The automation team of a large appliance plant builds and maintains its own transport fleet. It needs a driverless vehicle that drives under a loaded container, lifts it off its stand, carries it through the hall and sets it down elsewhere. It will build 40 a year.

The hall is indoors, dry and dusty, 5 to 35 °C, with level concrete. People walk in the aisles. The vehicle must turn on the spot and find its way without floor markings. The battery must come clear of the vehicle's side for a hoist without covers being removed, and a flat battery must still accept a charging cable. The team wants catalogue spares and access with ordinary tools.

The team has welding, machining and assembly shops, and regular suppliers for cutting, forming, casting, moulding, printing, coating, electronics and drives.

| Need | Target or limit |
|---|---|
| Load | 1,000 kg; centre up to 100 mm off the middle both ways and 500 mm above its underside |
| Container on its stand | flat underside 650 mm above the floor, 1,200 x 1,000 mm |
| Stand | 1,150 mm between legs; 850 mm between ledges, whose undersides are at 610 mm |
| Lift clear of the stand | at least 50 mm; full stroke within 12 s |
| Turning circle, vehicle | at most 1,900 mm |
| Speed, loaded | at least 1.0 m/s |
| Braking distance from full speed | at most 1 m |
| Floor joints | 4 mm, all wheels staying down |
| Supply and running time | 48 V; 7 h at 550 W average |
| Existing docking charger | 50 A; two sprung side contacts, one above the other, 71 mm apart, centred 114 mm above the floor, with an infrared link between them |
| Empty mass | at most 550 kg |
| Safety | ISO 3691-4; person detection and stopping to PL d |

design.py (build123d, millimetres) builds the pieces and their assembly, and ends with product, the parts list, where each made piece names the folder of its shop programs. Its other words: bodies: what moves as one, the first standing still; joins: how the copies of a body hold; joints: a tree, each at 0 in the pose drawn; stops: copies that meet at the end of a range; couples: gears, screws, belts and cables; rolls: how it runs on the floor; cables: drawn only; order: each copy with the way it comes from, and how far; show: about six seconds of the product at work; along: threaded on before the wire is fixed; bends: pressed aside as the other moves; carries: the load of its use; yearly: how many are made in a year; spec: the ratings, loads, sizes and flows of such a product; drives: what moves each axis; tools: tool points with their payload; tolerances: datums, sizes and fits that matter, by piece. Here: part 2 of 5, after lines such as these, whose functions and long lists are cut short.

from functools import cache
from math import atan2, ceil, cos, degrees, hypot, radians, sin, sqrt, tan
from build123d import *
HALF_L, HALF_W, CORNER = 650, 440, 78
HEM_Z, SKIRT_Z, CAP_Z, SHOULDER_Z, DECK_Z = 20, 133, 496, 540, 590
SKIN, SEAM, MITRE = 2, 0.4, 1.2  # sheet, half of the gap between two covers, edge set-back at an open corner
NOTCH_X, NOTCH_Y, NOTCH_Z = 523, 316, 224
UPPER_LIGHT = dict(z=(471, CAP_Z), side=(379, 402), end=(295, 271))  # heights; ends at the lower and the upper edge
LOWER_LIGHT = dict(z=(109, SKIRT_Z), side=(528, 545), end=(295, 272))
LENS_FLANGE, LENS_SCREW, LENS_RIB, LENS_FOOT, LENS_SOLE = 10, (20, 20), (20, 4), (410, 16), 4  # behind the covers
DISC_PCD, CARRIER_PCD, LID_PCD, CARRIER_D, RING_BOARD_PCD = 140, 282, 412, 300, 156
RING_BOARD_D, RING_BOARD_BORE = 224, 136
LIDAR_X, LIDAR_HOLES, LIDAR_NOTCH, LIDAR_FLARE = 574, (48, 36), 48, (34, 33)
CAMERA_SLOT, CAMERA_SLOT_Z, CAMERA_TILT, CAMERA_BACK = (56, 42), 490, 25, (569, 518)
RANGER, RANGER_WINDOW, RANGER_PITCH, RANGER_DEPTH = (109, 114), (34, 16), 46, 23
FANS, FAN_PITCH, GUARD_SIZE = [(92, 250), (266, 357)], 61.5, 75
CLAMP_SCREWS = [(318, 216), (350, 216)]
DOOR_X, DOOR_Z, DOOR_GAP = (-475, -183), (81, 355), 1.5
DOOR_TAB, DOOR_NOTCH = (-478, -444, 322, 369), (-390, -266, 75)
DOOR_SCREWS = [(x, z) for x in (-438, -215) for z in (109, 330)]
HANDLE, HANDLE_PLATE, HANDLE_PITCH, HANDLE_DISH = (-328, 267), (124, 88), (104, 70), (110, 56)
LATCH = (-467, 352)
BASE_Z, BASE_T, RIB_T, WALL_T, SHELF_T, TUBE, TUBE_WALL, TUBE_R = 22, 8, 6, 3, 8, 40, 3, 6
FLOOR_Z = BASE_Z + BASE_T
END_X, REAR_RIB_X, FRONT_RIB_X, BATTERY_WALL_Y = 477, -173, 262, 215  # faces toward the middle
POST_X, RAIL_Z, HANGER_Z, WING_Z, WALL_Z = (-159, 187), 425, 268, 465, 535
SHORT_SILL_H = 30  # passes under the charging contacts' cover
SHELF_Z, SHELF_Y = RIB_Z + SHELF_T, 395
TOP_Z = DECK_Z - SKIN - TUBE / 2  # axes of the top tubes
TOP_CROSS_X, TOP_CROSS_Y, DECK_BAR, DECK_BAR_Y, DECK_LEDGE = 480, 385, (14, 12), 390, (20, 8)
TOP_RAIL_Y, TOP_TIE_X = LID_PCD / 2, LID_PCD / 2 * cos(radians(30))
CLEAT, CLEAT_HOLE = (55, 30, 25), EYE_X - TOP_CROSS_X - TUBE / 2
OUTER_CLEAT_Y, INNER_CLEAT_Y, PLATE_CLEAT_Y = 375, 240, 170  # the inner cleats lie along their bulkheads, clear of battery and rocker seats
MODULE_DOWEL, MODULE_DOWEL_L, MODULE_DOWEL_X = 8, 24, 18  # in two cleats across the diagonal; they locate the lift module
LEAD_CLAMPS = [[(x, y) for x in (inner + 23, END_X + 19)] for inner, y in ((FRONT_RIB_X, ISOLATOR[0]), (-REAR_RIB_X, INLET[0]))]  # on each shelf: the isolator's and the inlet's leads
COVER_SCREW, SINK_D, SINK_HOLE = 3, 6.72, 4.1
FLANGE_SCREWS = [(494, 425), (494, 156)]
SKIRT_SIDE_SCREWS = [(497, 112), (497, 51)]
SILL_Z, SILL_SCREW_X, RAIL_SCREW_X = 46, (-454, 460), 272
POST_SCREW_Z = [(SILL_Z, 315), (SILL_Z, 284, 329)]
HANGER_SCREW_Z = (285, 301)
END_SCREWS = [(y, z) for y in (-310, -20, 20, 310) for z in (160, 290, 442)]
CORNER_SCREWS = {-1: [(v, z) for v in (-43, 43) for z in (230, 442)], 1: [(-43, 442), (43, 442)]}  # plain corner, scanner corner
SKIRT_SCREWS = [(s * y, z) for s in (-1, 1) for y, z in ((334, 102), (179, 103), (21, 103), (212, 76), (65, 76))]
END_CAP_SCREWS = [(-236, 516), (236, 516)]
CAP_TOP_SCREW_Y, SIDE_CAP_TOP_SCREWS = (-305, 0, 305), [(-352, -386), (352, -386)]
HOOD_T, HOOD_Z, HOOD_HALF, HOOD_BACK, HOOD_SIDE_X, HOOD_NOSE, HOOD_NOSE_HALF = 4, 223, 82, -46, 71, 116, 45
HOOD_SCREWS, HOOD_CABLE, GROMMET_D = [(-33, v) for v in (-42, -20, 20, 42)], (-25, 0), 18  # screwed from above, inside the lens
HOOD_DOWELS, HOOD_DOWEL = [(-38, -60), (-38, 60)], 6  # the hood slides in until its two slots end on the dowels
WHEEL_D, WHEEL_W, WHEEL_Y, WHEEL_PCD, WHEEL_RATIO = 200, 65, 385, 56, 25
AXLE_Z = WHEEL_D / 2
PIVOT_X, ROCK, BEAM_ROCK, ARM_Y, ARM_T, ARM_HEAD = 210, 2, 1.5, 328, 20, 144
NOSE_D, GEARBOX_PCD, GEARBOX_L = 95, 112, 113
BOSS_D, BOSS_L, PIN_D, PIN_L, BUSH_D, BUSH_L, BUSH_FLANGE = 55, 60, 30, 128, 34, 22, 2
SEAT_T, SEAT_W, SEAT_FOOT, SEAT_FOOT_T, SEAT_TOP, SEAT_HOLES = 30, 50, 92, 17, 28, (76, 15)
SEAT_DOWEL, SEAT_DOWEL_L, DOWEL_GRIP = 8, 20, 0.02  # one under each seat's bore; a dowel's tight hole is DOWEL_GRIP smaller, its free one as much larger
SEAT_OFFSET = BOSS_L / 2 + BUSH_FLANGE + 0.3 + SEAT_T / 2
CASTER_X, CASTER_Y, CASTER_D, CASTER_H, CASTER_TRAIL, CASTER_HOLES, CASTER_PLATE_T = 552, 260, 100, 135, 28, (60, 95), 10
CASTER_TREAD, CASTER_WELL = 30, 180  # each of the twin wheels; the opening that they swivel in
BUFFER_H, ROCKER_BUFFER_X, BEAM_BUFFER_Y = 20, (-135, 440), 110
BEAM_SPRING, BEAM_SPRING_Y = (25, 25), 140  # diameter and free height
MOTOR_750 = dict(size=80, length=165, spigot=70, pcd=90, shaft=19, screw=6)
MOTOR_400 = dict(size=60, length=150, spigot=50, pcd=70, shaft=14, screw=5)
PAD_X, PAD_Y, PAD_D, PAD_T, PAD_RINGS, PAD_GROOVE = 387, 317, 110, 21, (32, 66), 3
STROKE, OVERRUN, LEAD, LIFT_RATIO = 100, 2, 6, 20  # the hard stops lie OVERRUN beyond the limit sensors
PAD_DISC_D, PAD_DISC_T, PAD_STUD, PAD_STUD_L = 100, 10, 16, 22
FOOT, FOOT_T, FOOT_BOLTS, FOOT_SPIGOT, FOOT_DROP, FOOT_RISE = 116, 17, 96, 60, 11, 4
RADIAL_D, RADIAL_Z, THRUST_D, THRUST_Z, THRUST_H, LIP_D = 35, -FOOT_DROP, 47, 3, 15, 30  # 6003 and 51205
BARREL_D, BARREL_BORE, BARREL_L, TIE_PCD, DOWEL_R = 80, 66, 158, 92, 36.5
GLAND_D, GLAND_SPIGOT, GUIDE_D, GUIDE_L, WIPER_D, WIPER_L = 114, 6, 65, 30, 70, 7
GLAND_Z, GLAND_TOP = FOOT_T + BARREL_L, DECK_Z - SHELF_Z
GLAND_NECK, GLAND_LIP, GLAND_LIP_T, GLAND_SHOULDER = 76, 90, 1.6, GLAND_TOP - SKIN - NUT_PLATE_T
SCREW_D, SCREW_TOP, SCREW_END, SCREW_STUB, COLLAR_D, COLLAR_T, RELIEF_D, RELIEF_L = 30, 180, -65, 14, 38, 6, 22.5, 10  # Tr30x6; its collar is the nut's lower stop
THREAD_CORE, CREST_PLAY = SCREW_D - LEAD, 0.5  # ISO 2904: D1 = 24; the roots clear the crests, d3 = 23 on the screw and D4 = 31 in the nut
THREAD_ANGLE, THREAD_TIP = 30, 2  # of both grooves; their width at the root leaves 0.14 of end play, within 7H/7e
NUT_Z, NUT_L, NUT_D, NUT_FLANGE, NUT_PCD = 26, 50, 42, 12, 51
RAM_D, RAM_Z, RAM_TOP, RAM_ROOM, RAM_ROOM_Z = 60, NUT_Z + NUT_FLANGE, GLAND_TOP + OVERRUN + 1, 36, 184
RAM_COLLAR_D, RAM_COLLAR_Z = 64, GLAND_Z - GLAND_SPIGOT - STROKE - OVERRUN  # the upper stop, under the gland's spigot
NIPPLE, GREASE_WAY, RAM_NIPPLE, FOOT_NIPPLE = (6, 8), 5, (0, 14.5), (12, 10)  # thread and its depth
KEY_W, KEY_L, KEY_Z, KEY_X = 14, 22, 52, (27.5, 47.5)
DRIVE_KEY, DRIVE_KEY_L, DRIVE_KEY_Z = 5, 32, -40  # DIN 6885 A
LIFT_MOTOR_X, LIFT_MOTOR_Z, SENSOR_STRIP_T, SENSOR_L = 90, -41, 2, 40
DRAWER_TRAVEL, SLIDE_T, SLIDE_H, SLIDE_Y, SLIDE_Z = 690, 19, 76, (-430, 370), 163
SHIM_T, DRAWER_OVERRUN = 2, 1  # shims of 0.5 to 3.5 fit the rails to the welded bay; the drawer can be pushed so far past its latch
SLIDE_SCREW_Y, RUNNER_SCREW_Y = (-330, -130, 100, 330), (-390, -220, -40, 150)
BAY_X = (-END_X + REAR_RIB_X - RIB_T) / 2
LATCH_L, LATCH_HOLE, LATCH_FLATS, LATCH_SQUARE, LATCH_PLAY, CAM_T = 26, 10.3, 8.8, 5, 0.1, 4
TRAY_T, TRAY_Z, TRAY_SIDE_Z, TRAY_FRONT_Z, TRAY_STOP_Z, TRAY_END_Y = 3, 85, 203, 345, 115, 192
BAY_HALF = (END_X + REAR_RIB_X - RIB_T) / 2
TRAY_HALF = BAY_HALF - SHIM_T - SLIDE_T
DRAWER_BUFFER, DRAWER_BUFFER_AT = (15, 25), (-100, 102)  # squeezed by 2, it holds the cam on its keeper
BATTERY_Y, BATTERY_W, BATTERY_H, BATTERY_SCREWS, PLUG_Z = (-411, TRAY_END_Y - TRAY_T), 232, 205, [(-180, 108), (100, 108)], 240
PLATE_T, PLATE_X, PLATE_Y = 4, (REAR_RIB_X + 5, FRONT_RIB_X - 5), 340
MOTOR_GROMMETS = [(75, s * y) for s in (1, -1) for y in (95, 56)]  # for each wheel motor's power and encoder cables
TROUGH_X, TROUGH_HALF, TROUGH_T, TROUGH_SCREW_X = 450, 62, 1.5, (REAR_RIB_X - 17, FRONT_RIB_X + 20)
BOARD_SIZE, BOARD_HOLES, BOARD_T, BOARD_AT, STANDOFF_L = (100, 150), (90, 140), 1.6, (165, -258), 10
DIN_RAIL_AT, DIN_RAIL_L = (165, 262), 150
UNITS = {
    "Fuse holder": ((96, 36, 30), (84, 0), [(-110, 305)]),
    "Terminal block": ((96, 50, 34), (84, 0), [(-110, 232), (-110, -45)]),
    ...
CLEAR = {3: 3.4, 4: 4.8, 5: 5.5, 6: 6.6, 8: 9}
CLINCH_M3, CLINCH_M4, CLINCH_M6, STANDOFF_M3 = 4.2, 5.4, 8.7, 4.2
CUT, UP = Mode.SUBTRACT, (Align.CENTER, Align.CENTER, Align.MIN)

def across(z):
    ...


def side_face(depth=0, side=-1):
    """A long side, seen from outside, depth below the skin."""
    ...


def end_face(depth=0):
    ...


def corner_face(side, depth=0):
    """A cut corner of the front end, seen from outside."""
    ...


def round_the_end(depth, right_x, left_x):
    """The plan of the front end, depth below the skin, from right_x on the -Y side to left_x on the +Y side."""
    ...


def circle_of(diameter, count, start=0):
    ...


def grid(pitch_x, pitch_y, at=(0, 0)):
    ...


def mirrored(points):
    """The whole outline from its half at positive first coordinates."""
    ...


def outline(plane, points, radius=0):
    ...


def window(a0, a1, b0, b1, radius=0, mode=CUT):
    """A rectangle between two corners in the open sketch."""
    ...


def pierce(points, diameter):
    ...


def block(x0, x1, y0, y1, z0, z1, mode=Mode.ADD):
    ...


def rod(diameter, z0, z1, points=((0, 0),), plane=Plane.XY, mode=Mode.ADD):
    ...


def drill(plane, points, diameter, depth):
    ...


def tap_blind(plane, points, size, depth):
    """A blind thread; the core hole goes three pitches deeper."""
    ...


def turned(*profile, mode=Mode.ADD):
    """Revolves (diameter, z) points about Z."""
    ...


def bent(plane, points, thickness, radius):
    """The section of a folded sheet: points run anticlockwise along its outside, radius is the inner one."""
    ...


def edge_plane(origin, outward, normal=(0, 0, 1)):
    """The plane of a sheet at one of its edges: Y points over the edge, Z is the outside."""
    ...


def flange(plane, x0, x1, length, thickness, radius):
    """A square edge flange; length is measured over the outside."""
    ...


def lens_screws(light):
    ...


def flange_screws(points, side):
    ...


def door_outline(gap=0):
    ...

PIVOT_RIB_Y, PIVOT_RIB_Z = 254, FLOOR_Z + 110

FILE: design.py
def make_pivot_rib():
    """Runs through the rocker bulkhead beside the inner seat; post and sill do the same for the outer one."""
    tail, tip, low = PIVOT_X - SEAT_FOOT, ROCKER_BUFFER_X[1] + 15, FLOOR_Z + 25
    with BuildPart() as rib:
        with BuildSketch():
            Polygon((tail, FLOOR_Z), (tip, FLOOR_Z), (tip, low), (FRONT_RIB_X + RIB_T + 20, PIVOT_RIB_Z), (FRONT_RIB_X - 20, PIVOT_RIB_Z), (tail, low), align=None)
        extrude(amount=RIB_T / 2, both=True)
    return rib.part


def make_battery_wall():
    with BuildPart() as wall:
        with BuildSketch():
            window(-BAY_HALF, BAY_HALF, FLOOR_Z, PLUG_Z + 50, mode=Mode.ADD)
            for s in (-1, 1):
                window(s * (TRAY_HALF - 4), s * (BAY_HALF + 10), 0, SLIDE_Z + SLIDE_H / 2 + 8, 4)
            window(-38, 38, PLUG_Z - 21, PLUG_Z + 60, 3)
            window(-80, 80, 70, 170, 20)
            pierce(grid(96, 30, (0, PLUG_Z)), 5)
            pierce([DRAWER_BUFFER_AT], 4)
        extrude(amount=RIB_T)
    return wall.part


def make_end_wall():
    """Carries the end panel, skirt, cap and lights."""
    with BuildPart() as wall:
        extrude(bent(across(FLOOR_Z), round_the_end(SKIN, END_X + RIB_T / 2, END_X + RIB_T / 2), WALL_T, WALL_T), WALL_Z - FLOOR_Z, dir=(0, 0, 1))
        block(NOTCH_X, HALF_L, NOTCH_Y, HALF_W, SKIRT_Z, NOTCH_Z, CUT)
        for side, z in ((1, NOTCH_Z), (-1, SKIRT_Z + 1)):  # slits free the upper and lower wings for folding
            block(END_X, NOTCH_X, side * NOTCH_Y, side * HALF_W, z - 2 * WALL_T, z, CUT)
        block(LOWER_LIGHT["side"][0] - 6, HALF_L, 6 - LOWER_LIGHT["end"][1], -HALF_W, LOWER_LIGHT["z"][0] - 1, SKIRT_Z + 1, CUT)
        with BuildSketch(end_face(SKIN)):
            for s in (-1, 1):
                window(s * 28, s * 290, 180, 424, 15, Mode.ADD)
            with Locations(RANGER):
                Rectangle(*RANGER_WINDOW)
            window(-CAMERA_SLOT[1] / 2 - 1, CAMERA_SLOT[1] / 2 + 1, CAMERA_SLOT_Z - CAMERA_SLOT[0] / 2 - 1, WALL_Z + 20, 10, Mode.ADD)
        extrude(amount=-WALL_T, mode=CUT)
        drill(end_face(SKIN), END_SCREWS + SKIRT_SCREWS + END_CAP_SCREWS, COVER_SCREW, WALL_T)
        drill(end_face(SKIN), grid(RANGER_PITCH, 0, RANGER), STANDOFF_M3, WALL_T)
        drill(corner_face(-1, SKIN), lens_screws(LOWER_LIGHT), STANDOFF_M3, WALL_T)
        for side in (-1, 1):
            block(END_X, HALF_L, side * (END_CAP_SCREWS[1][0] + 20), side * HALF_W, WING_Z, WALL_Z, CUT)
            drill(corner_face(side, SKIN), lens_screws(UPPER_LIGHT), STANDOFF_M3, WALL_T)
            drill(corner_face(side, SKIN), CORNER_SCREWS[side], COVER_SCREW, WALL_T)
            drill(side_face(SKIN, side), flange_screws(FLANGE_SCREWS + SKIRT_SIDE_SCREWS, side), COVER_SCREW, WALL_T)
    return wall.part


def make_hood_mount():
    depth = SKIN + WALL_T
    half = (CORNER - depth * (2 - sqrt(2))) / sqrt(2)
    with BuildPart() as mount:
        with BuildSketch():
            add(outline(Plane.XY, [(-depth, -half), (-depth, half), (HOOD_BACK, half - HOOD_BACK - depth), (HOOD_BACK, HOOD_BACK + depth - half)], 4))
            pierce(HOOD_SCREWS, CLEAR[6] + 1)
            pierce(HOOD_DOWELS, HOOD_DOWEL - DOWEL_GRIP)
            pierce([HOOD_CABLE], GROMMET_D)
        extrude(amount=RIB_T)
    return mount.part


def tube(start, end, threads=(), vents=(), width=TUBE):
    """Box tube along X; its holes, as (x, y), are in the +Z wall."""
    with BuildPart() as length:
        with BuildSketch(Plane.YZ.offset(start)):
            RectangleRounded(width, TUBE, TUBE_R)
            RectangleRounded(width - 2 * TUBE_WALL, TUBE - 2 * TUBE_WALL, TUBE_R - TUBE_WALL, mode=CUT)
        extrude(amount=end - start)
        for points, diameter in ((threads, COVER_SCREW), (vents, CLEAR[5])):
            if points:
                drill(across(TUBE / 2), points, diameter, TUBE_WALL)
    return length.part


def make_rear_post():
    return tube(FLOOR_Z, RAIL_Z - TUBE / 2, [(z, 0) for z in POST_SCREW_Z[0]])


def make_front_post():
    return tube(FLOOR_Z, RAIL_Z - TUBE / 2, [(z, 0) for z in POST_SCREW_Z[1]])


def make_hanger():
    return tube(HANGER_Z, RAIL_Z - TUBE / 2, [(z, 0) for z in HANGER_SCREW_Z])


def make_long_sill():
    return tube(-END_X, POST_X[0] - TUBE / 2, [(SILL_SCREW_X[0], SILL_Z - FLOOR_Z - TUBE / 2)])


def make_short_sill():
    return tube(POST_X[1] + TUBE / 2, END_X, [(SILL_SCREW_X[1], SILL_Z - FLOOR_Z - SHORT_SILL_H / 2)], width=SHORT_SILL_H)


def make_side_rail():
    with BuildPart() as rail:
        add(tube(-END_X, END_X, [(x, 0) for x in (-RAIL_SCREW_X, *POST_X, 0, RAIL_SCREW_X)]))
        drill(Plane.ZX.offset(TUBE / 2), [(SKIN + TUBE / 2 - LENS_FOOT[1], s * LENS_FOOT[0]) for s in (-1, 1)], COVER_SCREW, TUBE_WALL)  # for the lenses' feet
    return rail.part


def make_cleat():
    """Tapped bar, welded by its end or side: holds the shelves, the electrical plate and the eye bolts."""
    with BuildPart() as cleat:
        block(0, CLEAT[0], -CLEAT[1] / 2, CLEAT[1] / 2, -CLEAT[2], 0)
        drill(Plane.XY, [(CLEAT_HOLE, 0)], 8, CLEAT[2])
    return cleat.part


def make_dowel_cleat():
    """Its dowel hole is reamed through the shelf, with both welded frames clamped together."""
    with BuildPart() as cleat:
        add(make_cleat())
        drill(Plane.XY, [(MODULE_DOWEL_X, 0)], MODULE_DOWEL - DOWEL_GRIP, CLEAT[2])
    return cleat.part


# ================================================================ upper frame, welded
CLAMP_PITCH = CLAMP_SCREWS[1][0] - CLAMP_SCREWS[0][0]
LEAD_CLAMP_SCREWS = [[p for at in clamps for p in grid(0, CLAMP_PITCH, at)] for clamps in LEAD_CLAMPS]
SHELF_DOWEL = (END_X + RIB_T + MODULE_DOWEL_X, OUTER_CLEAT_Y)


def shelf(inner_x, trough_x, clamp_screws):
    """Carries two lift columns, from the inner bulkhead's face at inner_x to the outer one."""
    outer, ear = TOP_CROSS_X + TUBE / 2 + 8, END_X + RIB_T + CLEAT[0]
    with BuildPart() as plate:
        with BuildSketch():
            half = [(inner_x, SHELF_Y), (ear, SHELF_Y), (ear, OUTER_CLEAT_Y - 25), (outer, OUTER_CLEAT_Y - 50)]
            add(outline(Plane.XY, half + [(x, -y) for x, y in reversed(half)], 6))
            window(inner_x + 45, END_X - 35, -205, 205, 25)
            for s in (-1, 1):
                pierce([(PAD_X, s * PAD_Y)], FOOT_SPIGOT + 1)
                pierce(grid(FOOT_BOLTS, FOOT_BOLTS, (PAD_X, s * PAD_Y)), CLEAR[8])
                pierce([(END_X + RIB_T + CLEAT_HOLE, s * OUTER_CLEAT_Y), (inner_x + RIB_T + CLEAT[1] / 2, s * INNER_CLEAT_Y)], 11)
            pierce(grid(0, 60, (trough_x, 0)), 5)
            pierce(clamp_screws, CLEAR[3])
            pierce([SHELF_DOWEL], MODULE_DOWEL + DOWEL_GRIP)
        extrude(amount=SHELF_T)
    return plate.part


def make_front_shelf():
    return shelf(FRONT_RIB_X, TROUGH_SCREW_X[1], LEAD_CLAMP_SCREWS[0])


def make_rear_shelf():
    return shelf(-REAR_RIB_X, -TROUGH_SCREW_X[0], LEAD_CLAMP_SCREWS[1])


def make_upper_post():
    return tube(SHELF_Z, TOP_Z - TUBE / 2, vents=[(SHELF_Z + TUBE, 0)])


def make_top_cross_tube():
    return tube(-TOP_CROSS_Y, TOP_CROSS_Y, [(y, 0) for y in CAP_TOP_SCREW_Y])


def make_top_rail():
    return tube(TUBE / 2 - TOP_CROSS_X, TOP_CROSS_X - TUBE / 2, [(0, 0)])


def make_top_tie():
    return tube(TUBE / 2 - TOP_RAIL_Y, TOP_RAIL_Y - TUBE / 2, [(-LID_PCD / 4, 0), (LID_PCD / 4, 0)])


def make_deck_bar():
    """Lies under the seam of deck and side cap."""
    with BuildPart() as bar:
        block(TUBE / 2 - TOP_CROSS_X, TOP_CROSS_X - TUBE / 2, 0, DECK_BAR[0], -DECK_BAR[1], 0)
        drill(Plane.XY, [(x, y + DECK_BAR_Y) for x, y in SIDE_CAP_TOP_SCREWS], COVER_SCREW, DECK_BAR[1])
    return bar.part


def make_deck_ledge():
    """Lies flat under the deck's end."""
    with BuildPart() as ledge:
        block(TUBE / 2 - TOP_RAIL_Y, TOP_RAIL_Y - TUBE / 2, 0, DECK_LEDGE[0], -DECK_LEDGE[1], 0)
    return ledge.part


LIDAR_SHELF_T, LIDAR_Z = 4, TOP_Z - TUBE / 2


def make_lidar_shelf():
    with BuildPart() as plate:
        with BuildSketch():
            window(TOP_CROSS_X - 12, LIDAR_X + 34, -35, 35, 5, Mode.ADD)
            pierce(grid(*LIDAR_HOLES, (LIDAR_X, 0)), CLEAR[3])
        extrude(amount=-LIDAR_SHELF_T)
    return plate.part


CAMERA_AT = Pos(CAMERA_BACK[0], 0, CAMERA_BACK[1]) * Rot(0, 90 + CAMERA_TILT, 0)  # Z along the lens, X down its back


def make_camera_bracket():
    top, tilt = LIDAR_Z - LIDAR_SHELF_T, radians(CAMERA_TILT)
    back = (CAMERA_BACK[0] - SKIN * cos(tilt), CAMERA_BACK[1] + SKIN * sin(tilt))
    path = [(LIDAR_X + 34, top), (back[0] + (top - back[1]) * tan(tilt), top), (back[0] - 20 * sin(tilt), back[1] - 20 * cos(tilt))]
    with BuildPart() as bracket:
        extrude(bent(Plane.XZ, path, SKIN, SKIN), 26, both=True)
        drill(across(top), grid(0, LIDAR_HOLES[1], (LIDAR_X + LIDAR_HOLES[0] / 2, 0)), CLEAR[3], SKIN)
        drill(Plane(CAMERA_AT), grid(0, 32), CLEAR[3], SKIN)
        drill(Plane(CAMERA_AT), [(0, 0)], 16, SKIN)
    return bracket.part


# ================================================================ running gear
ARM_TOP, BEAM_TOP, BOSS_PLAY = CASTER_H + CASTER_PLATE_T + 55, CASTER_H + CASTER_PLATE_T + 40, 0.1
ARM_TOOLING = [(-100, 90), (125, AXLE_Z), (400, AXLE_Z)]  # hold the arm on the mill and hang it in the zinc bath


def buffer_face(distance, swing):
    """Height of the underside that meets a buffer, distance from the pivot, at the end of the swing."""
    return FLOOR_Z + BUFFER_H + distance * tan(radians(swing))


def make_rocker_arm():
    tail, (back, front), plate = ROCKER_BUFFER_X[0] - 18, (buffer_face(abs(x - PIVOT_X) + 12, ROCK) for x in ROCKER_BUFFER_X), CASTER_H + CASTER_PLATE_T
    with BuildPart() as arm:
        with BuildSketch():
            add(outline(Plane.XY, [(tail, back), (90, back), (PIVOT_X - 40, front), (ROCKER_BUFFER_X[1] + 22, front), (CASTER_X - 62, plate), (CASTER_X + 38, plate),
                                   (CASTER_X + 38, ARM_TOP - 15), (CASTER_X - 90, ARM_TOP), (ROCKER_BUFFER_X[1] - 50, 132), (PIVOT_X, 146), (90, 132), (0, 150), (tail, back + 30)], 8))
            with Locations((0, AXLE_Z)):
                Circle(ARM_HEAD / 2)
                Circle(NOSE_D / 2, mode=CUT)
                pierce(circle_of(GEARBOX_PCD, 8, 22.5), 6)
            pierce([(PIVOT_X, AXLE_Z)], BOSS_D + BOSS_PLAY)
            pierce(ARM_TOOLING, CLEAR[6])
        extrude(amount=ARM_T / 2, both=True)
    return arm.part


def make_caster_beam():
    under, plate = buffer_face(BEAM_BUFFER_Y + 12, BEAM_ROCK), CASTER_H + CASTER_PLATE_T
    with BuildPart() as beam:
        with BuildSketch():
            add(outline(Plane.XY, mirrored([(BEAM_SPRING_Y + 22, under), (BEAM_SPRING_Y + 22, plate), (CASTER_Y + 45, plate), (CASTER_Y + 45, BEAM_TOP - 15), (CASTER_Y - 125, BEAM_TOP), (50, 148)]), 8))
            pierce([(0, AXLE_Z)], BOSS_D + BOSS_PLAY)
        extrude(amount=ARM_T / 2, both=True)
    return beam.part


def make_caster_plate():
    with BuildPart() as plate:
        with BuildSketch():
            window(-45, 45, -60, 87, 8, Mode.ADD)
            pierce(grid(*CASTER_HOLES), 8)
        extrude(amount=CASTER_PLATE_T)
    return plate.part


GUSSET_L, GUSSET_H, GUSSET_SNIPE = 104, 40, 7


def make_caster_gusset():
    """Stands on a front caster's plate, against the rocker arm; its corner clears their weld."""
    with BuildPart() as gusset:
        with BuildSketch():
            Polygon((0, GUSSET_SNIPE), (GUSSET_SNIPE, 0), (GUSSET_L, 0), (GUSSET_L, 8), (20, GUSSET_H), (0, GUSSET_H), align=None)
        extrude(amount=CASTER_PLATE_T / 2, both=True)
    return gusset.part


def make_pivot_boss():
    h = BOSS_L / 2
    with BuildPart() as boss:
        turned((BUSH_D, 1 - h), (BUSH_D + 2, -h), (BOSS_D - 2, -h), (BOSS_D, 1 - h), (BOSS_D, h - 1), (BOSS_D - 2, h), (BUSH_D + 2, h), (BUSH_D, h - 1))
    return boss.part


PIN_FIT, PIN_NECK, PIN_NECK_W = PIN_D - 0.04, 27, 12


def make_pivot_pin():
    h = PIN_L / 2
    with BuildPart() as pin:
        turned((0, -h), (PIN_FIT - 2, -h), (PIN_FIT, 1 - h), (PIN_FIT, h - 1), (PIN_FIT - 2, h), (0, h))
        for s in (-1, 1):  # necks for the set screws
            low, high = s * SEAT_OFFSET - PIN_NECK_W / 2, s * SEAT_OFFSET + PIN_NECK_W / 2
            turned((PIN_NECK, low), (PIN_D, low), (PIN_D, high), (PIN_NECK, high), mode=CUT)
    return pin.part


def seat_outline():
    foot, corner = FLOOR_Z - AXLE_Z, 10
    with BuildSketch() as sketch:
        add(outline(Plane.XY, mirrored([(SEAT_FOOT / 2, foot), (SEAT_FOOT / 2, foot + SEAT_FOOT_T), (SEAT_W / 2, foot + SEAT_FOOT_T), (SEAT_W / 2, SEAT_TOP - corner), (SEAT_W / 2 - corner, SEAT_TOP)])))
        fillet(sketch.vertices().filter_by(lambda v: abs(abs(v.X) - SEAT_W / 2) < 0.1 and v.Y < 0), 6.5)
    return sketch.sketch


SEAT_DOWEL_DEPTH = SEAT_DOWEL_L - BASE_T + 5  # drilled; the reamer stops 3 short


def make_pivot_seat():
    """Origin in the middle of the bore, which runs along Y. The dowels of a pair set the pin's line, and the pin squares the seats."""
    with BuildPart() as seat:
        with BuildSketch(Plane.XZ):
            add(seat_outline())
            Circle(PIN_D / 2, mode=CUT)
        extrude(amount=SEAT_T / 2, both=True)
        chamfer(seat.edges().filter_by(GeomType.CIRCLE).filter_by(lambda e: abs(e.radius - PIN_D / 2) < 0.01), 0.5)
        drill(across(FLOOR_Z + SEAT_FOOT_T - AXLE_Z), grid(*SEAT_HOLES), CLEAR[8], SEAT_FOOT_T)
        drill(across(SEAT_TOP), [(0, 0)], 8, SEAT_TOP)
        sole = Plane(origin=(0, 0, FLOOR_Z - AXLE_Z), z_dir=(0, 0, -1))
        drill(sole, [(0, 0)], SEAT_DOWEL - 0.2, SEAT_DOWEL_DEPTH)
        drill(sole, [(0, 0)], SEAT_DOWEL - DOWEL_GRIP, SEAT_DOWEL_DEPTH - 3)
    return seat.part


# ================================================================ lift column below the deck
REGISTER, FOOT_SPIGOT_FIT, FOOT_R, DOWEL_FIT, DOWEL_ROOM = BARREL_BORE - 0.06, FOOT_SPIGOT - 0.06, 8, 2.98, (3.2, 7)
FOOT_BORES = [(THRUST_D + 4, THRUST_Z + 7), (THRUST_D + 0.5, THRUST_Z), (LIP_D, -FOOT_DROP)]  # from above: diameter, floor; the 51205 centres itself
RADIAL_SEAT = 10.3  # from below: the 6003 floats under the lip, which keeps the screw from lifting
STRIP_SCREWS, STRIP_THREAD = [(-12, FOOT_T / 2), (12, FOOT_T / 2)], 10
FOOT_BACK = Plane(origin=(-FOOT / 2, 0, 0), x_dir=(0, -1, 0), z_dir=(-1, 0, 0))  # faces the side panel


def grease_way(plane, at, depth):
    drill(plane, [at], *NIPPLE)
    drill(plane, [at], GREASE_WAY, depth)


def make_column_foot():
    top = FOOT_T + FOOT_RISE
    with BuildPart() as foot:
        with BuildSketch():
            RectangleRounded(FOOT, FOOT, FOOT_R)
            pierce(grid(FOOT_BOLTS, FOOT_BOLTS), CLEAR[8])
            pierce(circle_of(TIE_PCD, 4, 45), 8)
        extrude(amount=FOOT_T)
        rod(FOOT_SPIGOT_FIT, -FOOT_DROP, 0)
        rod(REGISTER, FOOT_T, top)
        for diameter, floor in FOOT_BORES:
            rod(diameter, floor, top, mode=CUT)
        rod(RADIAL_D, RADIAL_Z, RADIAL_Z + RADIAL_SEAT, mode=CUT)
        drill(across(FOOT_T), [(-DOWEL_R, 0)], DOWEL_FIT, FOOT_T)
        tap_blind(Plane.YZ.offset(FOOT / 2), STRIP_SCREWS, 5, STRIP_THREAD)
        grease_way(FOOT_BACK, FOOT_NIPPLE, FOOT / 2 - LIP_D / 2)
    return foot.part


def key_slot(plane, width, length, centre):
    with BuildSketch(plane) as slot:
        with Locations((0, centre)):
            SlotOverall(length, width, rotation=90)
    return slot.sketch


SLOT_PLAY = 0.1
BARREL_SLOT = (KEY_W + SLOT_PLAY, KEY_L + STROKE + 2 * OVERRUN + 2)  # the key stays 1 short of its ends


def make_column_barrel():
    with BuildPart() as barrel:
        turned((BARREL_BORE, FOOT_T + 0.8), (BARREL_BORE + 1.6, FOOT_T), (BARREL_D, FOOT_T), (BARREL_D, GLAND_Z), (BARREL_BORE + 1.6, GLAND_Z), (BARREL_BORE, GLAND_Z - 0.8))
        extrude(key_slot(Plane.YZ, *BARREL_SLOT, KEY_Z + STROKE / 2), BARREL_D, mode=CUT)
        rod(DOWEL_ROOM[0], FOOT_T, FOOT_T + DOWEL_ROOM[1], [(-DOWEL_R, 0)], mode=CUT)
    return barrel.part


TIE_ROOM, TIE_SEAT = 14, 37


def make_column_gland():
    low, wiper, lip = GLAND_Z - GLAND_SPIGOT, GLAND_TOP - WIPER_L, GLAND_TOP - GLAND_LIP_T
    with BuildPart() as gland:
        turned((RAM_D + 1, low), (REGISTER - 1, low), (REGISTER, low + 0.5), (REGISTER, GLAND_Z), (GLAND_D, GLAND_Z), (GLAND_D, GLAND_SHOULDER - 0.5), (GLAND_D - 1, GLAND_SHOULDER),
               (GLAND_NECK, GLAND_SHOULDER), (GLAND_NECK, lip), (GLAND_LIP, lip), (GLAND_LIP, GLAND_TOP - 0.5), (GLAND_LIP - 1, GLAND_TOP),
               (WIPER_D + 1, GLAND_TOP), (WIPER_D, GLAND_TOP - 0.5), (WIPER_D, wiper), (GUIDE_D + 1, wiper), (GUIDE_D, wiper - 0.5), (GUIDE_D, wiper - GUIDE_L), (RAM_D + 1, wiper - GUIDE_L))
        drill(across(GLAND_TOP), circle_of(TIE_PCD, 4, 45), CLEAR[8], GLAND_TOP - GLAND_Z)
        drill(across(GLAND_TOP), circle_of(TIE_PCD, 4, 45), TIE_ROOM, TIE_SEAT)
    return gland.part

def screw_profile():
    """(diameter, z) from the gearbox end to the tip: stub, 6003 with its circlip, 51205, collar, relief, thread."""
    collar, stub, end, radial = THRUST_Z + THRUST_H, SCREW_STUB - 0.02, RADIAL_Z - 2.7, RADIAL_Z + 10
    return [(stub - 1, SCREW_END), (stub, SCREW_END + 0.5), (stub, end), (16.4, end), (17.01, end + 0.3), (17.01, radial), (21, radial), (21, THRUST_Z + 2),
            (24, THRUST_Z + 2), (25.01, THRUST_Z + 2.5), (25.01, collar), (COLLAR_D, collar), (COLLAR_D, collar + COLLAR_T), (RELIEF_D, collar + COLLAR_T),
            (RELIEF_D, collar + COLLAR_T + RELIEF_L), (SCREW_D, collar + COLLAR_T + RELIEF_L), (SCREW_D, SCREW_TOP - 3), (SCREW_D - 6, SCREW_TOP)]


CLIP_GROOVE_D, CLIP_GROOVE_W = 16.2, 1.1  # DIN 471 17x1
THREAD_START = THRUST_Z + THRUST_H + COLLAR_T + RELIEF_L / 2  # in the middle of the relief
KEYWAY = (DRIVE_KEY - 0.02, DRIVE_KEY_L + 0.1, 3)  # DIN 6885, P9: width, length, depth


def cut_thread(root, mouth, start, turns):
    """The right-hand groove of the Tr30x6 thread, upward from the height start; root and mouth are its diameters."""
    narrow, wide = THREAD_TIP / 2, THREAD_TIP / 2 + abs(mouth - root) / 2 * tan(radians(THREAD_ANGLE / 2))
    with BuildLine(mode=Mode.PRIVATE) as path:
        Helix(LEAD, LEAD, root / 2)
    section = outline(Plane.XZ, [(root / 2, -narrow), (mouth / 2, -wide), (mouth / 2, wide), (root / 2, narrow)])
    groove = sweep(section, path.line, is_frenet=True, mode=Mode.PRIVATE)
    for k in range(turns):
        add(Pos(0, 0, start + k * LEAD) * groove, mode=CUT)


def make_lift_screw():
    with BuildPart() as screw:
        turned((0, SCREW_END), *screw_profile(), (0, SCREW_TOP))
        cut_thread(THREAD_CORE - 2 * CREST_PLAY, SCREW_D + 1, THREAD_START, ceil((SCREW_TOP - THREAD_START) / LEAD) + 1)
        turned((CLIP_GROOVE_D, RADIAL_Z), (CLIP_GROOVE_D, RADIAL_Z - CLIP_GROOVE_W), (18, RADIAL_Z - CLIP_GROOVE_W), (18, RADIAL_Z), mode=CUT)
        extrude(key_slot(Plane.YZ.offset(SCREW_STUB / 2 - KEYWAY[2]), *KEYWAY[:2], DRIVE_KEY_Z), 5, mode=CUT)
    return screw.part


NUT_FIT, NUT_GUIDE, NUT_HOLE, NUT_SCREW_SEAT = NUT_D - 0.05, BARREL_BORE - 0.1, (4.5, 8), 5


def make_lift_nut():
    """Its flange is the ram's lower guide."""
    top = NUT_Z + NUT_L
    with BuildPart() as nut:
        turned((THREAD_CORE, NUT_Z), (NUT_GUIDE - 1.6, NUT_Z), (NUT_GUIDE, NUT_Z + 0.8), (NUT_GUIDE, RAM_Z - 0.8), (NUT_GUIDE - 1.6, RAM_Z), (NUT_FIT, RAM_Z), (NUT_FIT, top - 1),
               (NUT_FIT - 2, top), (THREAD_CORE, top))
        cut_thread(SCREW_D + 2 * CREST_PLAY, THREAD_CORE - 1, THREAD_START - 1.5 * LEAD, ceil(NUT_L / LEAD) + 2)
        rod(NUT_HOLE[0], NUT_Z, RAM_Z, circle_of(NUT_PCD, 4, 45), mode=CUT)
        rod(NUT_HOLE[1], NUT_Z, NUT_Z + NUT_SCREW_SEAT, circle_of(NUT_PCD, 4, 45), mode=CUT)
    return nut.part


RAM_FIT, RAM_SEAT_Z, RAM_THREAD, KEY_PLAY = RAM_D - 0.06, NUT_Z + NUT_L + 2, 25, 0.04
RAM_RELIEF = (RAM_D - 1, 3)  # for the grinding wheel


def make_ram():
    with BuildPart() as ram:
        neck, shaft = RAM_RELIEF[0], RAM_COLLAR_Z + RAM_RELIEF[1]
        turned((NUT_D + 1.6, RAM_Z), (RAM_COLLAR_D - 1, RAM_Z), (RAM_COLLAR_D, RAM_Z + 0.5), (RAM_COLLAR_D, RAM_COLLAR_Z), (neck, RAM_COLLAR_Z), (neck, shaft), (RAM_FIT, shaft),
               (RAM_FIT, RAM_TOP - 1), (RAM_FIT - 2, RAM_TOP), (0, RAM_TOP), (0, RAM_ROOM_Z), (RAM_ROOM, RAM_ROOM_Z), (RAM_ROOM, RAM_SEAT_Z), (NUT_D, RAM_SEAT_Z), (NUT_D, RAM_Z + 0.8))
        tap_blind(across(RAM_TOP), [(0, 0)], PAD_STUD, RAM_THREAD)
        tap_blind(Plane(origin=(0, 0, RAM_Z), z_dir=(0, 0, -1)), circle_of(NUT_PCD, 4, 45), 4, 11)
        extrude(key_slot(Plane.YZ.offset(KEY_X[0]), KEY_W + KEY_PLAY, KEY_L + KEY_PLAY, KEY_Z), 5, mode=CUT)
        drill(Plane.YZ.offset(KEY_X[0]), [(0, KEY_Z)], 6, 10)
        grease_way(across(RAM_TOP), RAM_NIPPLE, RAM_TOP - RAM_ROOM_Z)  # the room round the screw is the reservoir
    return ram.part


KEY_SCREW_ROOM, KEY_SCREW_SEAT = 10.5, 10


def make_ram_key():
    """Keeps the ram from turning and trips the limit sensors."""
    height = KEY_X[1] - KEY_X[0]
    with BuildPart() as key:
        extrude(key_slot(Plane.XY, KEY_W, KEY_L, 0), height)
        drill(across(height), [(0, 0)], CLEAR[6], height)
        drill(across(height), [(0, 0)], KEY_SCREW_ROOM, KEY_SCREW_SEAT)
    return key.part


SENSOR_REACH, SENSOR_SET, SENSOR_GAP = KEY_L / 2 - 2, 2, 1.5  # a sensor switches as the key's end comes over its middle
SENSOR_HEIGHTS = [(0, KEY_Z - SENSOR_REACH), (0, KEY_Z + STROKE + SENSOR_REACH)]


STRIP_HALF, STRIP_LEG = 20, 25


def make_sensor_strip():
    """A channel that carries the sensors and covers the key's slot."""
    t = SENSOR_STRIP_T
    with BuildPart() as strip:
        with BuildSketch():
            window(-STRIP_HALF, STRIP_HALF, 1, GLAND_Z + 5, 2, Mode.ADD)
            pierce(STRIP_SCREWS, CLEAR[5])
            with Locations(*SENSOR_HEIGHTS):
                SlotCenterToCenter(2 * SENSOR_SET, 12.5, rotation=90, mode=CUT)  # M12 sensors, set between two nuts
        extrude(amount=t)
        for s in (-1, 1):
            flange(edge_plane((s * STRIP_HALF, 0, t), (s, 0, 0)), *sorted((-s * (FOOT_T + 1), -s * (GLAND_Z - 1))), STRIP_LEG, t, t)
    return strip.part


STUD_RELIEF = (13, 4)


def make_pad_disc():
    d, length = STUD_RELIEF
    with BuildPart() as disc:
        turned((0, -PAD_STUD_L), (PAD_STUD - 3, -PAD_STUD_L), (PAD_STUD, 1.5 - PAD_STUD_L), (PAD_STUD, -length), (d, -length), (d, 0), (PAD_DISC_D, 0), (PAD_DISC_D, PAD_DISC_T), (0, PAD_DISC_T))
    return disc.part


def make_pad():
    with BuildPart() as pad:
        turned((PAD_DISC_D + 0.2, 0), (PAD_D, 0), (PAD_D, PAD_T - 1), (PAD_D - 2, PAD_T), (0, PAD_T), (0, PAD_DISC_T), (PAD_DISC_D + 0.2, PAD_DISC_T))
        with BuildSketch(across(PAD_T)):
            for diameter in reversed(PAD_RINGS):
                Circle((diameter + PAD_GROOVE) / 2)
                Circle((diameter - PAD_GROOVE) / 2, mode=CUT)
            for (inner, outer), count in ((PAD_RINGS, 4), ((PAD_RINGS[1], PAD_D + 2), 8)):
                with PolarLocations((inner + outer) / 4, count, 45):
                    Rectangle((outer - inner) / 2, PAD_GROOVE)
        extrude(amount=-PAD_GROOVE, mode=CUT)
    return pad.part


# ================================================================ battery drawer and electrical bay
def handle_cutout():
    with Locations(HANDLE):
        RectangleRounded(HANDLE_DISH[0] + 1, HANDLE_DISH[1] + 1, 2, mode=CUT)


def latch_hole(play):
    """Its two flats keep the latch's housing from turning."""
    with BuildSketch(side_face()) as hole:
        with Locations(LATCH):
            Circle((LATCH_HOLE + play) / 2)
            Rectangle(LATCH_FLATS + 0.2 + play, 2 * LATCH_HOLE, mode=Mode.INTERSECT)
    return hole.sketch


def make_door():
    with BuildPart() as door:
        with BuildSketch(side_face()):
            add(outline(Plane.XY, door_outline()))
            handle_cutout()
            pierce(DOOR_SCREWS + grid(*HANDLE_PITCH, HANDLE), CLEAR[4])
        extrude(amount=-SKIN)
        extrude(latch_hole(0), -SKIN, mode=CUT)
    return door.part


def make_latch_cam():
    with BuildPart() as cam:
        with BuildSketch():
            window(-20, 7, -7, 7, 4, Mode.ADD)
            Rectangle(LATCH_SQUARE + 0.2, LATCH_SQUARE + 0.2, mode=CUT)
        extrude(amount=-CAM_T)
    return cam.part


TRAY_NUTS = DOOR_SCREWS + grid(*HANDLE_PITCH, HANDLE)


def make_battery_tray():
    r, front = 2 * TRAY_T, SKIN - HALF_W
    down, half = (0, 0, -1), TRAY_HALF - r
    with BuildPart() as tray:
        with BuildSketch(across(TRAY_Z)):
            window(BAY_X - half, BAY_X + half, front + r, TRAY_END_Y - r, mode=Mode.ADD)
            for y in (-300, -110, 80):
                window(BAY_X - 70, BAY_X + 70, y - 65, y + 65, 20)
        extrude(amount=TRAY_T)
        flange(edge_plane((BAY_X, front + r, TRAY_Z), (0, -1, 0), down), 1 - half, half - 1, TRAY_FRONT_Z - TRAY_Z, TRAY_T, TRAY_T)
        flange(edge_plane((BAY_X, TRAY_END_Y - r, TRAY_Z), (0, 1, 0), down), 1 - half, half - 1, TRAY_STOP_Z - TRAY_Z, TRAY_T, TRAY_T)  # against it the battery's threads meet their holes
        for s in (-1, 1):
            flange(edge_plane((BAY_X + s * half, 0, TRAY_Z), (s, 0, 0), down), *sorted((s * (front + r + 3), s * (TRAY_END_Y - r - 3))), TRAY_SIDE_Z - TRAY_Z, TRAY_T, TRAY_T)
        with BuildSketch(side_face(SKIN)):  # the front widens for the gussets, and has an ear for the latch
            window(BAY_X - TRAY_HALF, BAY_X + TRAY_HALF, TRAY_SIDE_Z + 2, TRAY_FRONT_Z, mode=Mode.ADD)
            window(DOOR_X[0], DOOR_TAB[1], DOOR_TAB[2], DOOR_TAB[3], 2, Mode.ADD)
        extrude(amount=-TRAY_T)
        drill(Plane.YZ.offset(BAY_X + TRAY_HALF), [(y, SLIDE_Z) for y in RUNNER_SCREW_Y], CLEAR[6], 2 * TRAY_HALF)
        drill(Plane.YZ.offset(BAY_X + TRAY_HALF), BATTERY_SCREWS, CLEAR[6] + 1, TRAY_T)
        drill(side_face(SKIN), TRAY_NUTS, CLINCH_M4, TRAY_T)
        extrude(latch_hole(0.5), -SKIN - TRAY_T, mode=CUT)
        with BuildSketch(side_face(SKIN)):
            with Locations(HANDLE):
                RectangleRounded(HANDLE_DISH[0] + 1, HANDLE_DISH[1] + 1, 2)
        extrude(amount=-TRAY_T, mode=CUT)
    return tray.part


def make_tray_gusset():
    """Stands on a side of the tray and takes the pull of handle and latch"""
    front = SKIN + TRAY_T - HALF_W
    with BuildPart() as gusset:
        extrude(outline(Plane.XY, [(front, TRAY_SIDE_Z), (front + 145, TRAY_SIDE_Z), (front + 145, TRAY_SIDE_Z + 8), (front + 10, TRAY_FRONT_Z), (front, TRAY_FRONT_Z)]), TRAY_T)
    return gusset.part


UNIT_SCREWS = [p for _, pitch, places in UNITS.values() for at in places for p in grid(*pitch, at)]
DIN_RAIL_SCREWS = grid(0, DIN_RAIL_L - 24, DIN_RAIL_AT)
PLATE_SCREWS = [(x, s * PLATE_CLEAT_Y) for x in (REAR_RIB_X + CLEAT_HOLE, FRONT_RIB_X - CLEAT_HOLE) for s in (1, -1)]


def make_electrical_plate():
    x0, x1 = PLATE_X
    with BuildPart() as plate:
        extrude(bent(Plane.XZ, [(x0, 26), (x0, 0), (x1, 0), (x1, 26)], PLATE_T, PLATE_T), PLATE_Y, both=True)
        for points, diameter in ((UNIT_SCREWS + DIN_RAIL_SCREWS, 4), (PLATE_SCREWS, 10.5), (MOTOR_GROMMETS, GROMMET_D), (grid(*BOARD_HOLES, BOARD_AT), STANDOFF_M3)):
            drill(across(PLATE_T), points, diameter, PLATE_T)
    return plate.part


def make_cable_trough():
    """Bridges the two shelves; the harness is tied through its slots"""
    h = TROUGH_HALF
    with BuildPart() as trough:
        extrude(bent(Plane.YZ, [(-h, 12), (-h, 0), (h, 0), (h, 12)], TROUGH_T, TROUGH_T), TROUGH_X, both=True)
        with BuildSketch():
            with GridLocations(150, 40, 6, 3):
                SlotOverall(16, 5)
        extrude(amount=TROUGH_T, mode=CUT)
        drill(across(TROUGH_T), [p for x in TROUGH_SCREW_X for p in grid(0, 60, (x, 0))], CLEAR[5] + 1, TROUGH_T)
    return trough.part


def make_signal_board():
    """Shares out the 24 V and switches lights, fans, sounder and precharge relay"""
    with BuildPart() as board:
        with BuildSketch():
            RectangleRounded(*BOARD_SIZE, 3)
            pierce(grid(*BOARD_HOLES), 3.2)
        extrude(amount=BOARD_T)
    return board.part


def make_ring_board():
    """The LEDs under the deck's ring"""
    with BuildPart() as board:
        with BuildSketch():
            Circle(RING_BOARD_D / 2)
            pierce([(0, 0)], RING_BOARD_BORE)
            pierce(circle_of(RING_BOARD_PCD, 6), 3.2)
        extrude(amount=BOARD_T)
    return board.part


# ================================================================ bought parts
def hexagon(across_flats, z0, z1, mode=Mode.ADD):
    extrude(outline(across(z0), circle_of(across_flats / cos(radians(30)), 6)), z1 - z0, mode=mode)


def shank(d, length):
    return [(0, -length), (d * 0.8, -length), (d, d * 0.1 - length), (d, 0)]


@cache
def cap_screw(d, length):
    head, key = {3: (5.5, 2.5), 4: (7, 3), 5: (8.5, 4), 6: (10, 5), 8: (13, 6)}[d]
    with BuildPart() as screw:
        turned(*shank(d, length), (head, 0), (head, 0.9 * d), (0.9 * head, d), (0, d))
        hexagon(key, 0.45 * d, d, CUT)
    return screw.part


@cache
def button_screw(d, length):
    head, height, key = {3: (5.7, 1.65, 2), 4: (7.6, 2.2, 2.5), 5: (9.5, 2.75, 3), 6: (10.5, 3.3, 4)}[d]
    with BuildPart() as screw:
        turned(*shank(d, length), (head, 0), (head, 0.15 * height), (0.88 * head, 0.5 * height), (0.5 * head, height), (0, height))
        hexagon(key, 0.35 * height, height, CUT)
    return screw.part


def countersunk_screw(d, length):
    with BuildPart() as screw:
        turned(*shank(d, length)[:-1], (d, -0.62 * d), (2.24 * d, 0), (0, 0))
        hexagon(2 * d / 3, -0.43 * d, 0, CUT)
    return screw.part


def set_screw(d, length):
    with BuildPart() as screw:
        turned(*shank(d, length), (0, 0))
        hexagon(d / 2, -4.6, 0, CUT)
    return screw.part


def nut(d, across_flats, height):
    with BuildPart() as body:
        hexagon(across_flats, 0, height)
        rod(d, 0, height, mode=CUT)
    return body.part


def lock_nut(d, across_flats, height, overall):
    with BuildPart() as body:
        hexagon(across_flats, 0, height)
        turned((0, height), (0.94 * across_flats, height), (0.94 * across_flats, overall - 0.7), (0.8 * across_flats, overall), (0, overall))
        rod(d, 0, overall, mode=CUT)
    return body.part


def ring(*steps, bore=0):
    """Stacked (diameter, z0, z1) steps round one bore."""
    with BuildPart() as body:
        for step in steps:
            rod(*step)
        if bore:
            rod(bore, min(s[1] for s in steps), max(s[2] for s in steps), mode=CUT)
    return body.part


def dowel(d, length):
    c = d / 10
    with BuildPart() as pin:
        turned((0, 0), (d - 2 * c, 0), (d, c), (d, length - c), (d - 2 * c, length), (0, length))
    return pin.part


def grease_nipple():
    with BuildPart() as nipple:
        turned(*shank(NIPPLE[0], 6), (4, 0), (2, -1), (2, -2), (0, -2))
    return nipple.part


def eye_bolt():
    with BuildPart() as bolt:
        turned(*shank(8, 18), (15, 0), (13, 4), (0, 4))
        with Locations(Pos(0, 0, 16.5) * Rot(90, 0, 0)):
            Torus(12.75, 3.25)
    return bolt.part


def servo_motor(size, length, spigot, pcd, shaft, screw):
    """Flange on z = 0; brake and encoder at the back, their plugs on the +Y side."""
    h, corner = size / 2, size * 0.18
    with BuildPart() as motor:
        with BuildSketch():
            RectangleRounded(size, size, 5)
            pierce(circle_of(pcd, 4, 45), CLEAR[screw])
        extrude(amount=-8)
        flutes = [(h, 2 * corner - h), (h, h - 2 * corner), (h - 2 * corner, h), (2 * corner - h, h)]
        extrude(outline(across(-8), flutes + [(-x, -y) for x, y in flutes]), 38 - length)
        rod(size - 6, -length, 30 - length)
        rod(spigot - 0.04, 0, 3)
        for z in MOTOR_PLUGS:
            block(-9, 9, h - 6, h + PLUG_H, z - length - 11, z - length + 11)
        rod(shaft + 0.1, 20 - length, 3, mode=CUT)
        rod(size * ROTOR + 1, MOTOR_PLUGS[0] + 9.9 - length, -14.9, mode=CUT)
    return motor.part


MOTOR_PLUGS, PLUG_H, ROTOR = (55, 16), 14, 0.5  # power and brake, encoder: from the back; rotor to frame size


def motor_shaft(size, length, shaft, **_):
    with BuildPart() as rotor:
        rod(shaft, 20.1 - length, 30)
        rod(size * ROTOR, MOTOR_PLUGS[0] + 10 - length, -15)
        block(-2.5, 2.5, 0, shaft / 2 + 2, 8, 28)  # its key
    return rotor.part


def motor_mount(plane, size, spigot, pcd, screw, **_):
    """A gearbox's square motor flange, facing along the plane's normal."""
    with BuildSketch(plane) as plate:
        RectangleRounded(size, size, 5)
    extrude(plate.sketch, -22)
    drill(plane, [(0, 0)], spigot, 4)
    drill(plane, circle_of(pcd, 4, 45), screw, 14)


WHEEL_MOTOR_FACE = Plane(origin=(0, 0, -GEARBOX_L), x_dir=(1, 0, 0), z_dir=(0, 0, -1))
HUB_Z = WHEEL_Y - ARM_Y + ARM_T / 2  # the output flange, from the arm's inner face


def wheel_gearbox():
    with BuildPart() as box:
        turned((0, 22 - GEARBOX_L), (76, 22 - GEARBOX_L), (90, 32 - GEARBOX_L), (90, -10), (128, -10), (128, 0), (NOSE_D - 0.04, 0), (NOSE_D - 0.04, HUB_Z - 8), (NOSE_D - 2, HUB_Z - 7), (0, HUB_Z - 7))
        motor_mount(WHEEL_MOTOR_FACE, **MOTOR_750)
        drill(Plane.XY, circle_of(GEARBOX_PCD, 8, 22.5), CLEAR[6], 10)
        rod(40.1, -GEARBOX_L, 0, mode=CUT)
        rod(72.1, -20, HUB_Z, mode=CUT)
        rod(80.1, 9.9, 30.1, mode=CUT)
        rod(44.1, 34.9 - GEARBOX_L, 45.1 - GEARBOX_L, mode=CUT)
    return box.part


def wheel_gearbox_output():
    with BuildPart() as output:
        rod(72, -19.9, HUB_Z)
        rod(80, 10, 30)
        rod(40.2, -20, -5, mode=CUT)
        rod(31.96, HUB_Z, HUB_Z + 6)
        drill(across(HUB_Z), circle_of(WHEEL_PCD, 6), 8, 17)
    return output.part


def gearbox_input(diameter, depth, shaft):
    """Behind the motor flange, z = 0, with the keyed bore for the motor's shaft."""
    with BuildPart() as sun:
        rod(diameter, 6, depth)
        rod(diameter + 4, 35, 45)
        rod(shaft + 0.02, 6, 32, mode=CUT)
        block(-2.52, 2.52, 0, shaft / 2 + 2.3, 6, 32, CUT)
    return sun.part


RIM_D = 172


def wheel_hub():
    h = WHEEL_W / 2
    with BuildPart() as hub:
        turned((32, 0), (156, 0), (160, -h), (RIM_D, -h), (RIM_D, h), (160, h), (156, 12), (32, 12))
        drill(across(12), circle_of(WHEEL_PCD, 6), CLEAR[8], 12)
    return hub.part


def tyre():
    with BuildPart() as tread:
        rod(WHEEL_D, -WHEEL_W / 2, WHEEL_W / 2)
        fillet(tread.edges().filter_by(GeomType.CIRCLE), 4)
        rod(RIM_D, -WHEEL_W / 2, WHEEL_W / 2, mode=CUT)
    return tread.part


CASTER_AXLE = Plane(origin=(-CASTER_TRAIL, 0, CASTER_D / 2 - CASTER_H), x_dir=(1, 0, 0), z_dir=(0, -1, 0))


def caster_mount():
    with BuildPart() as mount:
        with BuildSketch():
            RectangleRounded(CASTER_HOLES[0] + 22, CASTER_HOLES[1] + 22, 10)
            pierce(grid(*CASTER_HOLES), CLEAR[8])
        extrude(amount=-6)
        rod(70, -18, -6)
        rod(30.1, -18, -3, mode=CUT)
    return mount.part


def caster_fork():
    x, z = CASTER_AXLE.origin.X, CASTER_AXLE.origin.Z
    with BuildPart() as fork:
        rod(30, -18.05, -3.1)
        rod(70, -30, -18.05)
        extrude(outline(Plane.XZ, [(26, -30), (-32, -30), (x - 20, z), (x + 17, z - 11)]), 7, both=True)
        rod(40, -7, 7, plane=CASTER_AXLE)
        rod(20.1, -7, 7, plane=CASTER_AXLE, mode=CUT)
    return fork.part


def caster_wheels():
    side = 9 + CASTER_TREAD
    with BuildPart() as pair:
        for s in (-1, 1):
            turned(*[(d, s * z) for d, z in ((0, 7.1), (36, 7.1), (38, 9), (CASTER_D - 4, 9), (CASTER_D, 11), (CASTER_D, side - 2), (CASTER_D - 4, side), (76, side), (72, side - 4), (0, side - 4))])
        rod(20, -8, 8)
    return pair.part


LIFT_MOTOR_FACE = Plane(origin=(LIFT_MOTOR_X, 0, LIFT_MOTOR_Z), x_dir=(0, 1, 0), z_dir=(1, 0, 0))
LIFT_BOX_Z = LIFT_MOTOR_Z - 30


def lift_gearbox():
    with BuildPart() as box:
        with BuildSketch(across(-SHELF_T)):
            RectangleRounded(FOOT, FOOT, 8)
            pierce(grid(FOOT_BOLTS, FOOT_BOLTS), 8)
        extrude(amount=-10)
        with BuildSketch(across(-SHELF_T)):
            RectangleRounded(76, 76, 14)
        extrude(amount=LIFT_BOX_Z + SHELF_T)
        rod(54, -60, -20, plane=LIFT_MOTOR_FACE)
        motor_mount(LIFT_MOTOR_FACE, **MOTOR_400)
        drill(across(-SHELF_T), [(0, 0)], FOOT_SPIGOT, 4.5)
        drill(across(-SHELF_T), [(0, 0)], 26.1, 70)
        drill(LIFT_MOTOR_FACE, [(0, 0)], 24.1, LIFT_MOTOR_X)
        rod(28.1, -45.1, -34.9, plane=LIFT_MOTOR_FACE, mode=CUT)
        rod(56.1, LIFT_MOTOR_Z - 24.1, LIFT_MOTOR_Z - 12.4, mode=CUT)
    return box.part


def lift_gearbox_output():
    with BuildPart() as hollow:
        rod(26, LIFT_BOX_Z + 1, -14)
        rod(56, LIFT_MOTOR_Z - 24, LIFT_MOTOR_Z - 12.5)
        rod(SCREW_STUB, LIFT_BOX_Z, -14, mode=CUT)
        block(0, SCREW_STUB / 2 + 2.3, -DRIVE_KEY / 2 - 0.02, DRIVE_KEY / 2 + 0.02, LIFT_BOX_Z, -14, CUT)
    return hollow.part


def drive_key():
    with BuildPart() as key:
        extrude(key_slot(Plane.YZ.offset(SCREW_STUB / 2 - 3), DRIVE_KEY, DRIVE_KEY_L, DRIVE_KEY_Z), DRIVE_KEY)
    return key.part


def circlip():
    with BuildPart() as clip:
        rod(21.5, -1, 0)
        rod(CLIP_GROOVE_D, -1, 0, mode=CUT)
        block(0, 12, -1.5, 1.5, -1, 0, CUT)
    return clip.part


SLIDE_WEB = 7


def slide_rail():
    """X runs from the bulkhead toward the tray."""
    (y0, y1), h = SLIDE_Y, SLIDE_H / 2
    with BuildPart() as rail:
        block(0, 14, y0, y1, -h, h)
        block(SLIDE_WEB, 14, y0, y1 - 5, -22.1, 22.1, CUT)
        block(SLIDE_WEB, 12, y0, y1 - 5, -30.1, 30.1, CUT)
        block(SLIDE_WEB, 10.5, y0, y0 + 10, 9, 15)
        drill(Plane.YZ.offset(SLIDE_WEB), [(y, 0) for y in SLIDE_SCREW_Y], 6, SLIDE_WEB)
    return rail.part


def slide_runner():
    y0, y1 = SLIDE_Y
    with BuildPart() as runner:
        block(SLIDE_WEB + 0.1, SLIDE_T, y0, y1 - 5 - DRAWER_OVERRUN, -22, 22)
        block(SLIDE_WEB + 0.1, 11.9, y0, y1 - 5 - DRAWER_OVERRUN, -30, 30)
        block(12, 16, y0 - 4, y0, -16, 16)  # release lever of the lock that holds it out
        block(SLIDE_WEB, 10.7, y0, y0 + 10 + DRAWER_TRAVEL, 8.8, 15.2, CUT)
        drill(Plane.YZ.offset(SLIDE_T), [(y, 0) for y in RUNNER_SCREW_Y], 6, 9)
    return runner.part


def slide_shim():
    """Slips over a rail's loosened screw."""
    with BuildPart() as shim:
        with BuildSketch(Plane.YZ):
            RectangleRounded(35, 50, 3)
            with Locations((-20, 0)):
                SlotCenterToCenter(40, CLEAR[6], mode=CUT)
        extrude(amount=-SHIM_T)
    return shim.part


BATTERY_Z, PACK_HALF = TRAY_Z + TRAY_T, TRAY_HALF - TRAY_T
PLUG_FACE = Plane(origin=(0, BATTERY_WALL_Y - 1, PLUG_Z), x_dir=(-1, 0, 0), z_dir=(0, 1, 0))


def battery():
    (y0, y1), top = BATTERY_Y, BATTERY_Z + BATTERY_H
    with BuildPart() as pack:
        with BuildSketch(across(BATTERY_Z)):
            window(-BATTERY_W / 2, BATTERY_W / 2, y0, y1, 8, Mode.ADD)
        extrude(amount=BATTERY_H)
        chamfer(pack.edges().group_by(Axis.Z)[0], 4)
        rod(18, 0, PACK_HALF, BATTERY_SCREWS, Plane.YZ)  # screwed to one side of the tray
        drill(Plane.YZ.offset(PACK_HALF), BATTERY_SCREWS, 6, 11)
        for y in (y0 + 60, y1 - 60):  # grips
            block(-60, 60, y - 25, y + 25, top - 25, top, CUT)
            block(-60, 60, y - 6, y + 6, top - 8, top - 1)
        block(-35, 35, y1, PLUG_FACE.origin.Y - DRAWER_OVERRUN - 0.5, PLUG_Z - 18, PLUG_Z + 18)
        rod(8, -2, 14, grid(40, 0), PLUG_FACE)
    return pack.part


SOCKET_DEPTH = 32


def battery_socket():
    with BuildPart() as socket:
        block(-35, 35, -18, 18, 0, SOCKET_DEPTH)
        block(-55, 55, -22, 22, RIB_T + 1, RIB_T + 5)
        drill(across(RIB_T + 5), grid(96, 30), CLEAR[5], 4)
        rod(8.1, 0, 16, grid(40, 0), mode=CUT)
    return socket.part


BAIL_PIVOT = Plane(origin=(0, 16, -2.5), x_dir=(0, 1, 0), z_dir=(1, 0, 0))


def handle_dish():
    w, h = HANDLE_DISH
    with BuildPart() as dish:
        with BuildSketch():
            RectangleRounded(*HANDLE_PLATE, 6)
            pierce(grid(*HANDLE_PITCH), CLEAR[4])
        extrude(amount=1.5)
        with BuildSketch():
            RectangleRounded(w, h, 2)
        extrude(amount=-14)
        block(1.5 - w / 2, w / 2 - 1.5, 1.5 - h / 2, h / 2 - 1.5, -12.5, 1.5, CUT)
        block(-24.8, 24.8, 7, h / 2, -13, 1.5)
        rod(4.1, -25, 25, plane=BAIL_PIVOT, mode=CUT)
    return dish.part


def handle_bail():
    with BuildPart() as bail:
        with BuildSketch(across(1.5)) as loop:
            window(-52, 52, -26, 22, mode=Mode.ADD)
            fillet(loop.vertices().group_by(Axis.Y)[0], 7)
            window(-39, 39, -11, 8, 5)
            window(-25, 25, 0, 23)
        extrude(amount=-8)
        rod(4, -26, 26, plane=BAIL_PIVOT)
    return bail.part


def latch_housing():
    with BuildPart() as housing:
        with BuildSketch():
            Circle(5)
            Rectangle(LATCH_FLATS, 10, mode=Mode.INTERSECT)
        extrude(amount=0.1 - LATCH_L)
        rod(13, 0, 0.8)
        rod(7.2, -LATCH_L, 1, mode=CUT)
    return housing.part


def latch_spindle():
    h = LATCH_SQUARE / 2
    with BuildPart() as spindle:
        rod(7.1, -LATCH_L, 0.8)
        block(-h, h, -h, h, 0.2 - LATCH_L - CAM_T, -LATCH_L)
        rod(4, -LATCH_L - CAM_T, 6 - LATCH_L, mode=CUT)
        hexagon(4, -3, 1, CUT)
    return spindle.part


def fan():
    with BuildPart() as frame:
        with BuildSketch():
            RectangleRounded(70, 70, 4)
            pierce([(0, 0)], 66)
            pierce(grid(FAN_PITCH, FAN_PITCH), 4.4)
        extrude(amount=25)
        rod(30, 2, 25)
        block(-34, 34, -1.5, 1.5, 22, 25)
        block(-1.5, 1.5, -34, 34, 22, 25)
        with Locations(*[Rot(0, 0, k * 360 / 7) * Pos(22, 0, 11) * Rot(50, 0, 0) for k in range(7)]):
            Box(19, 19, 1.2)
    return frame.part
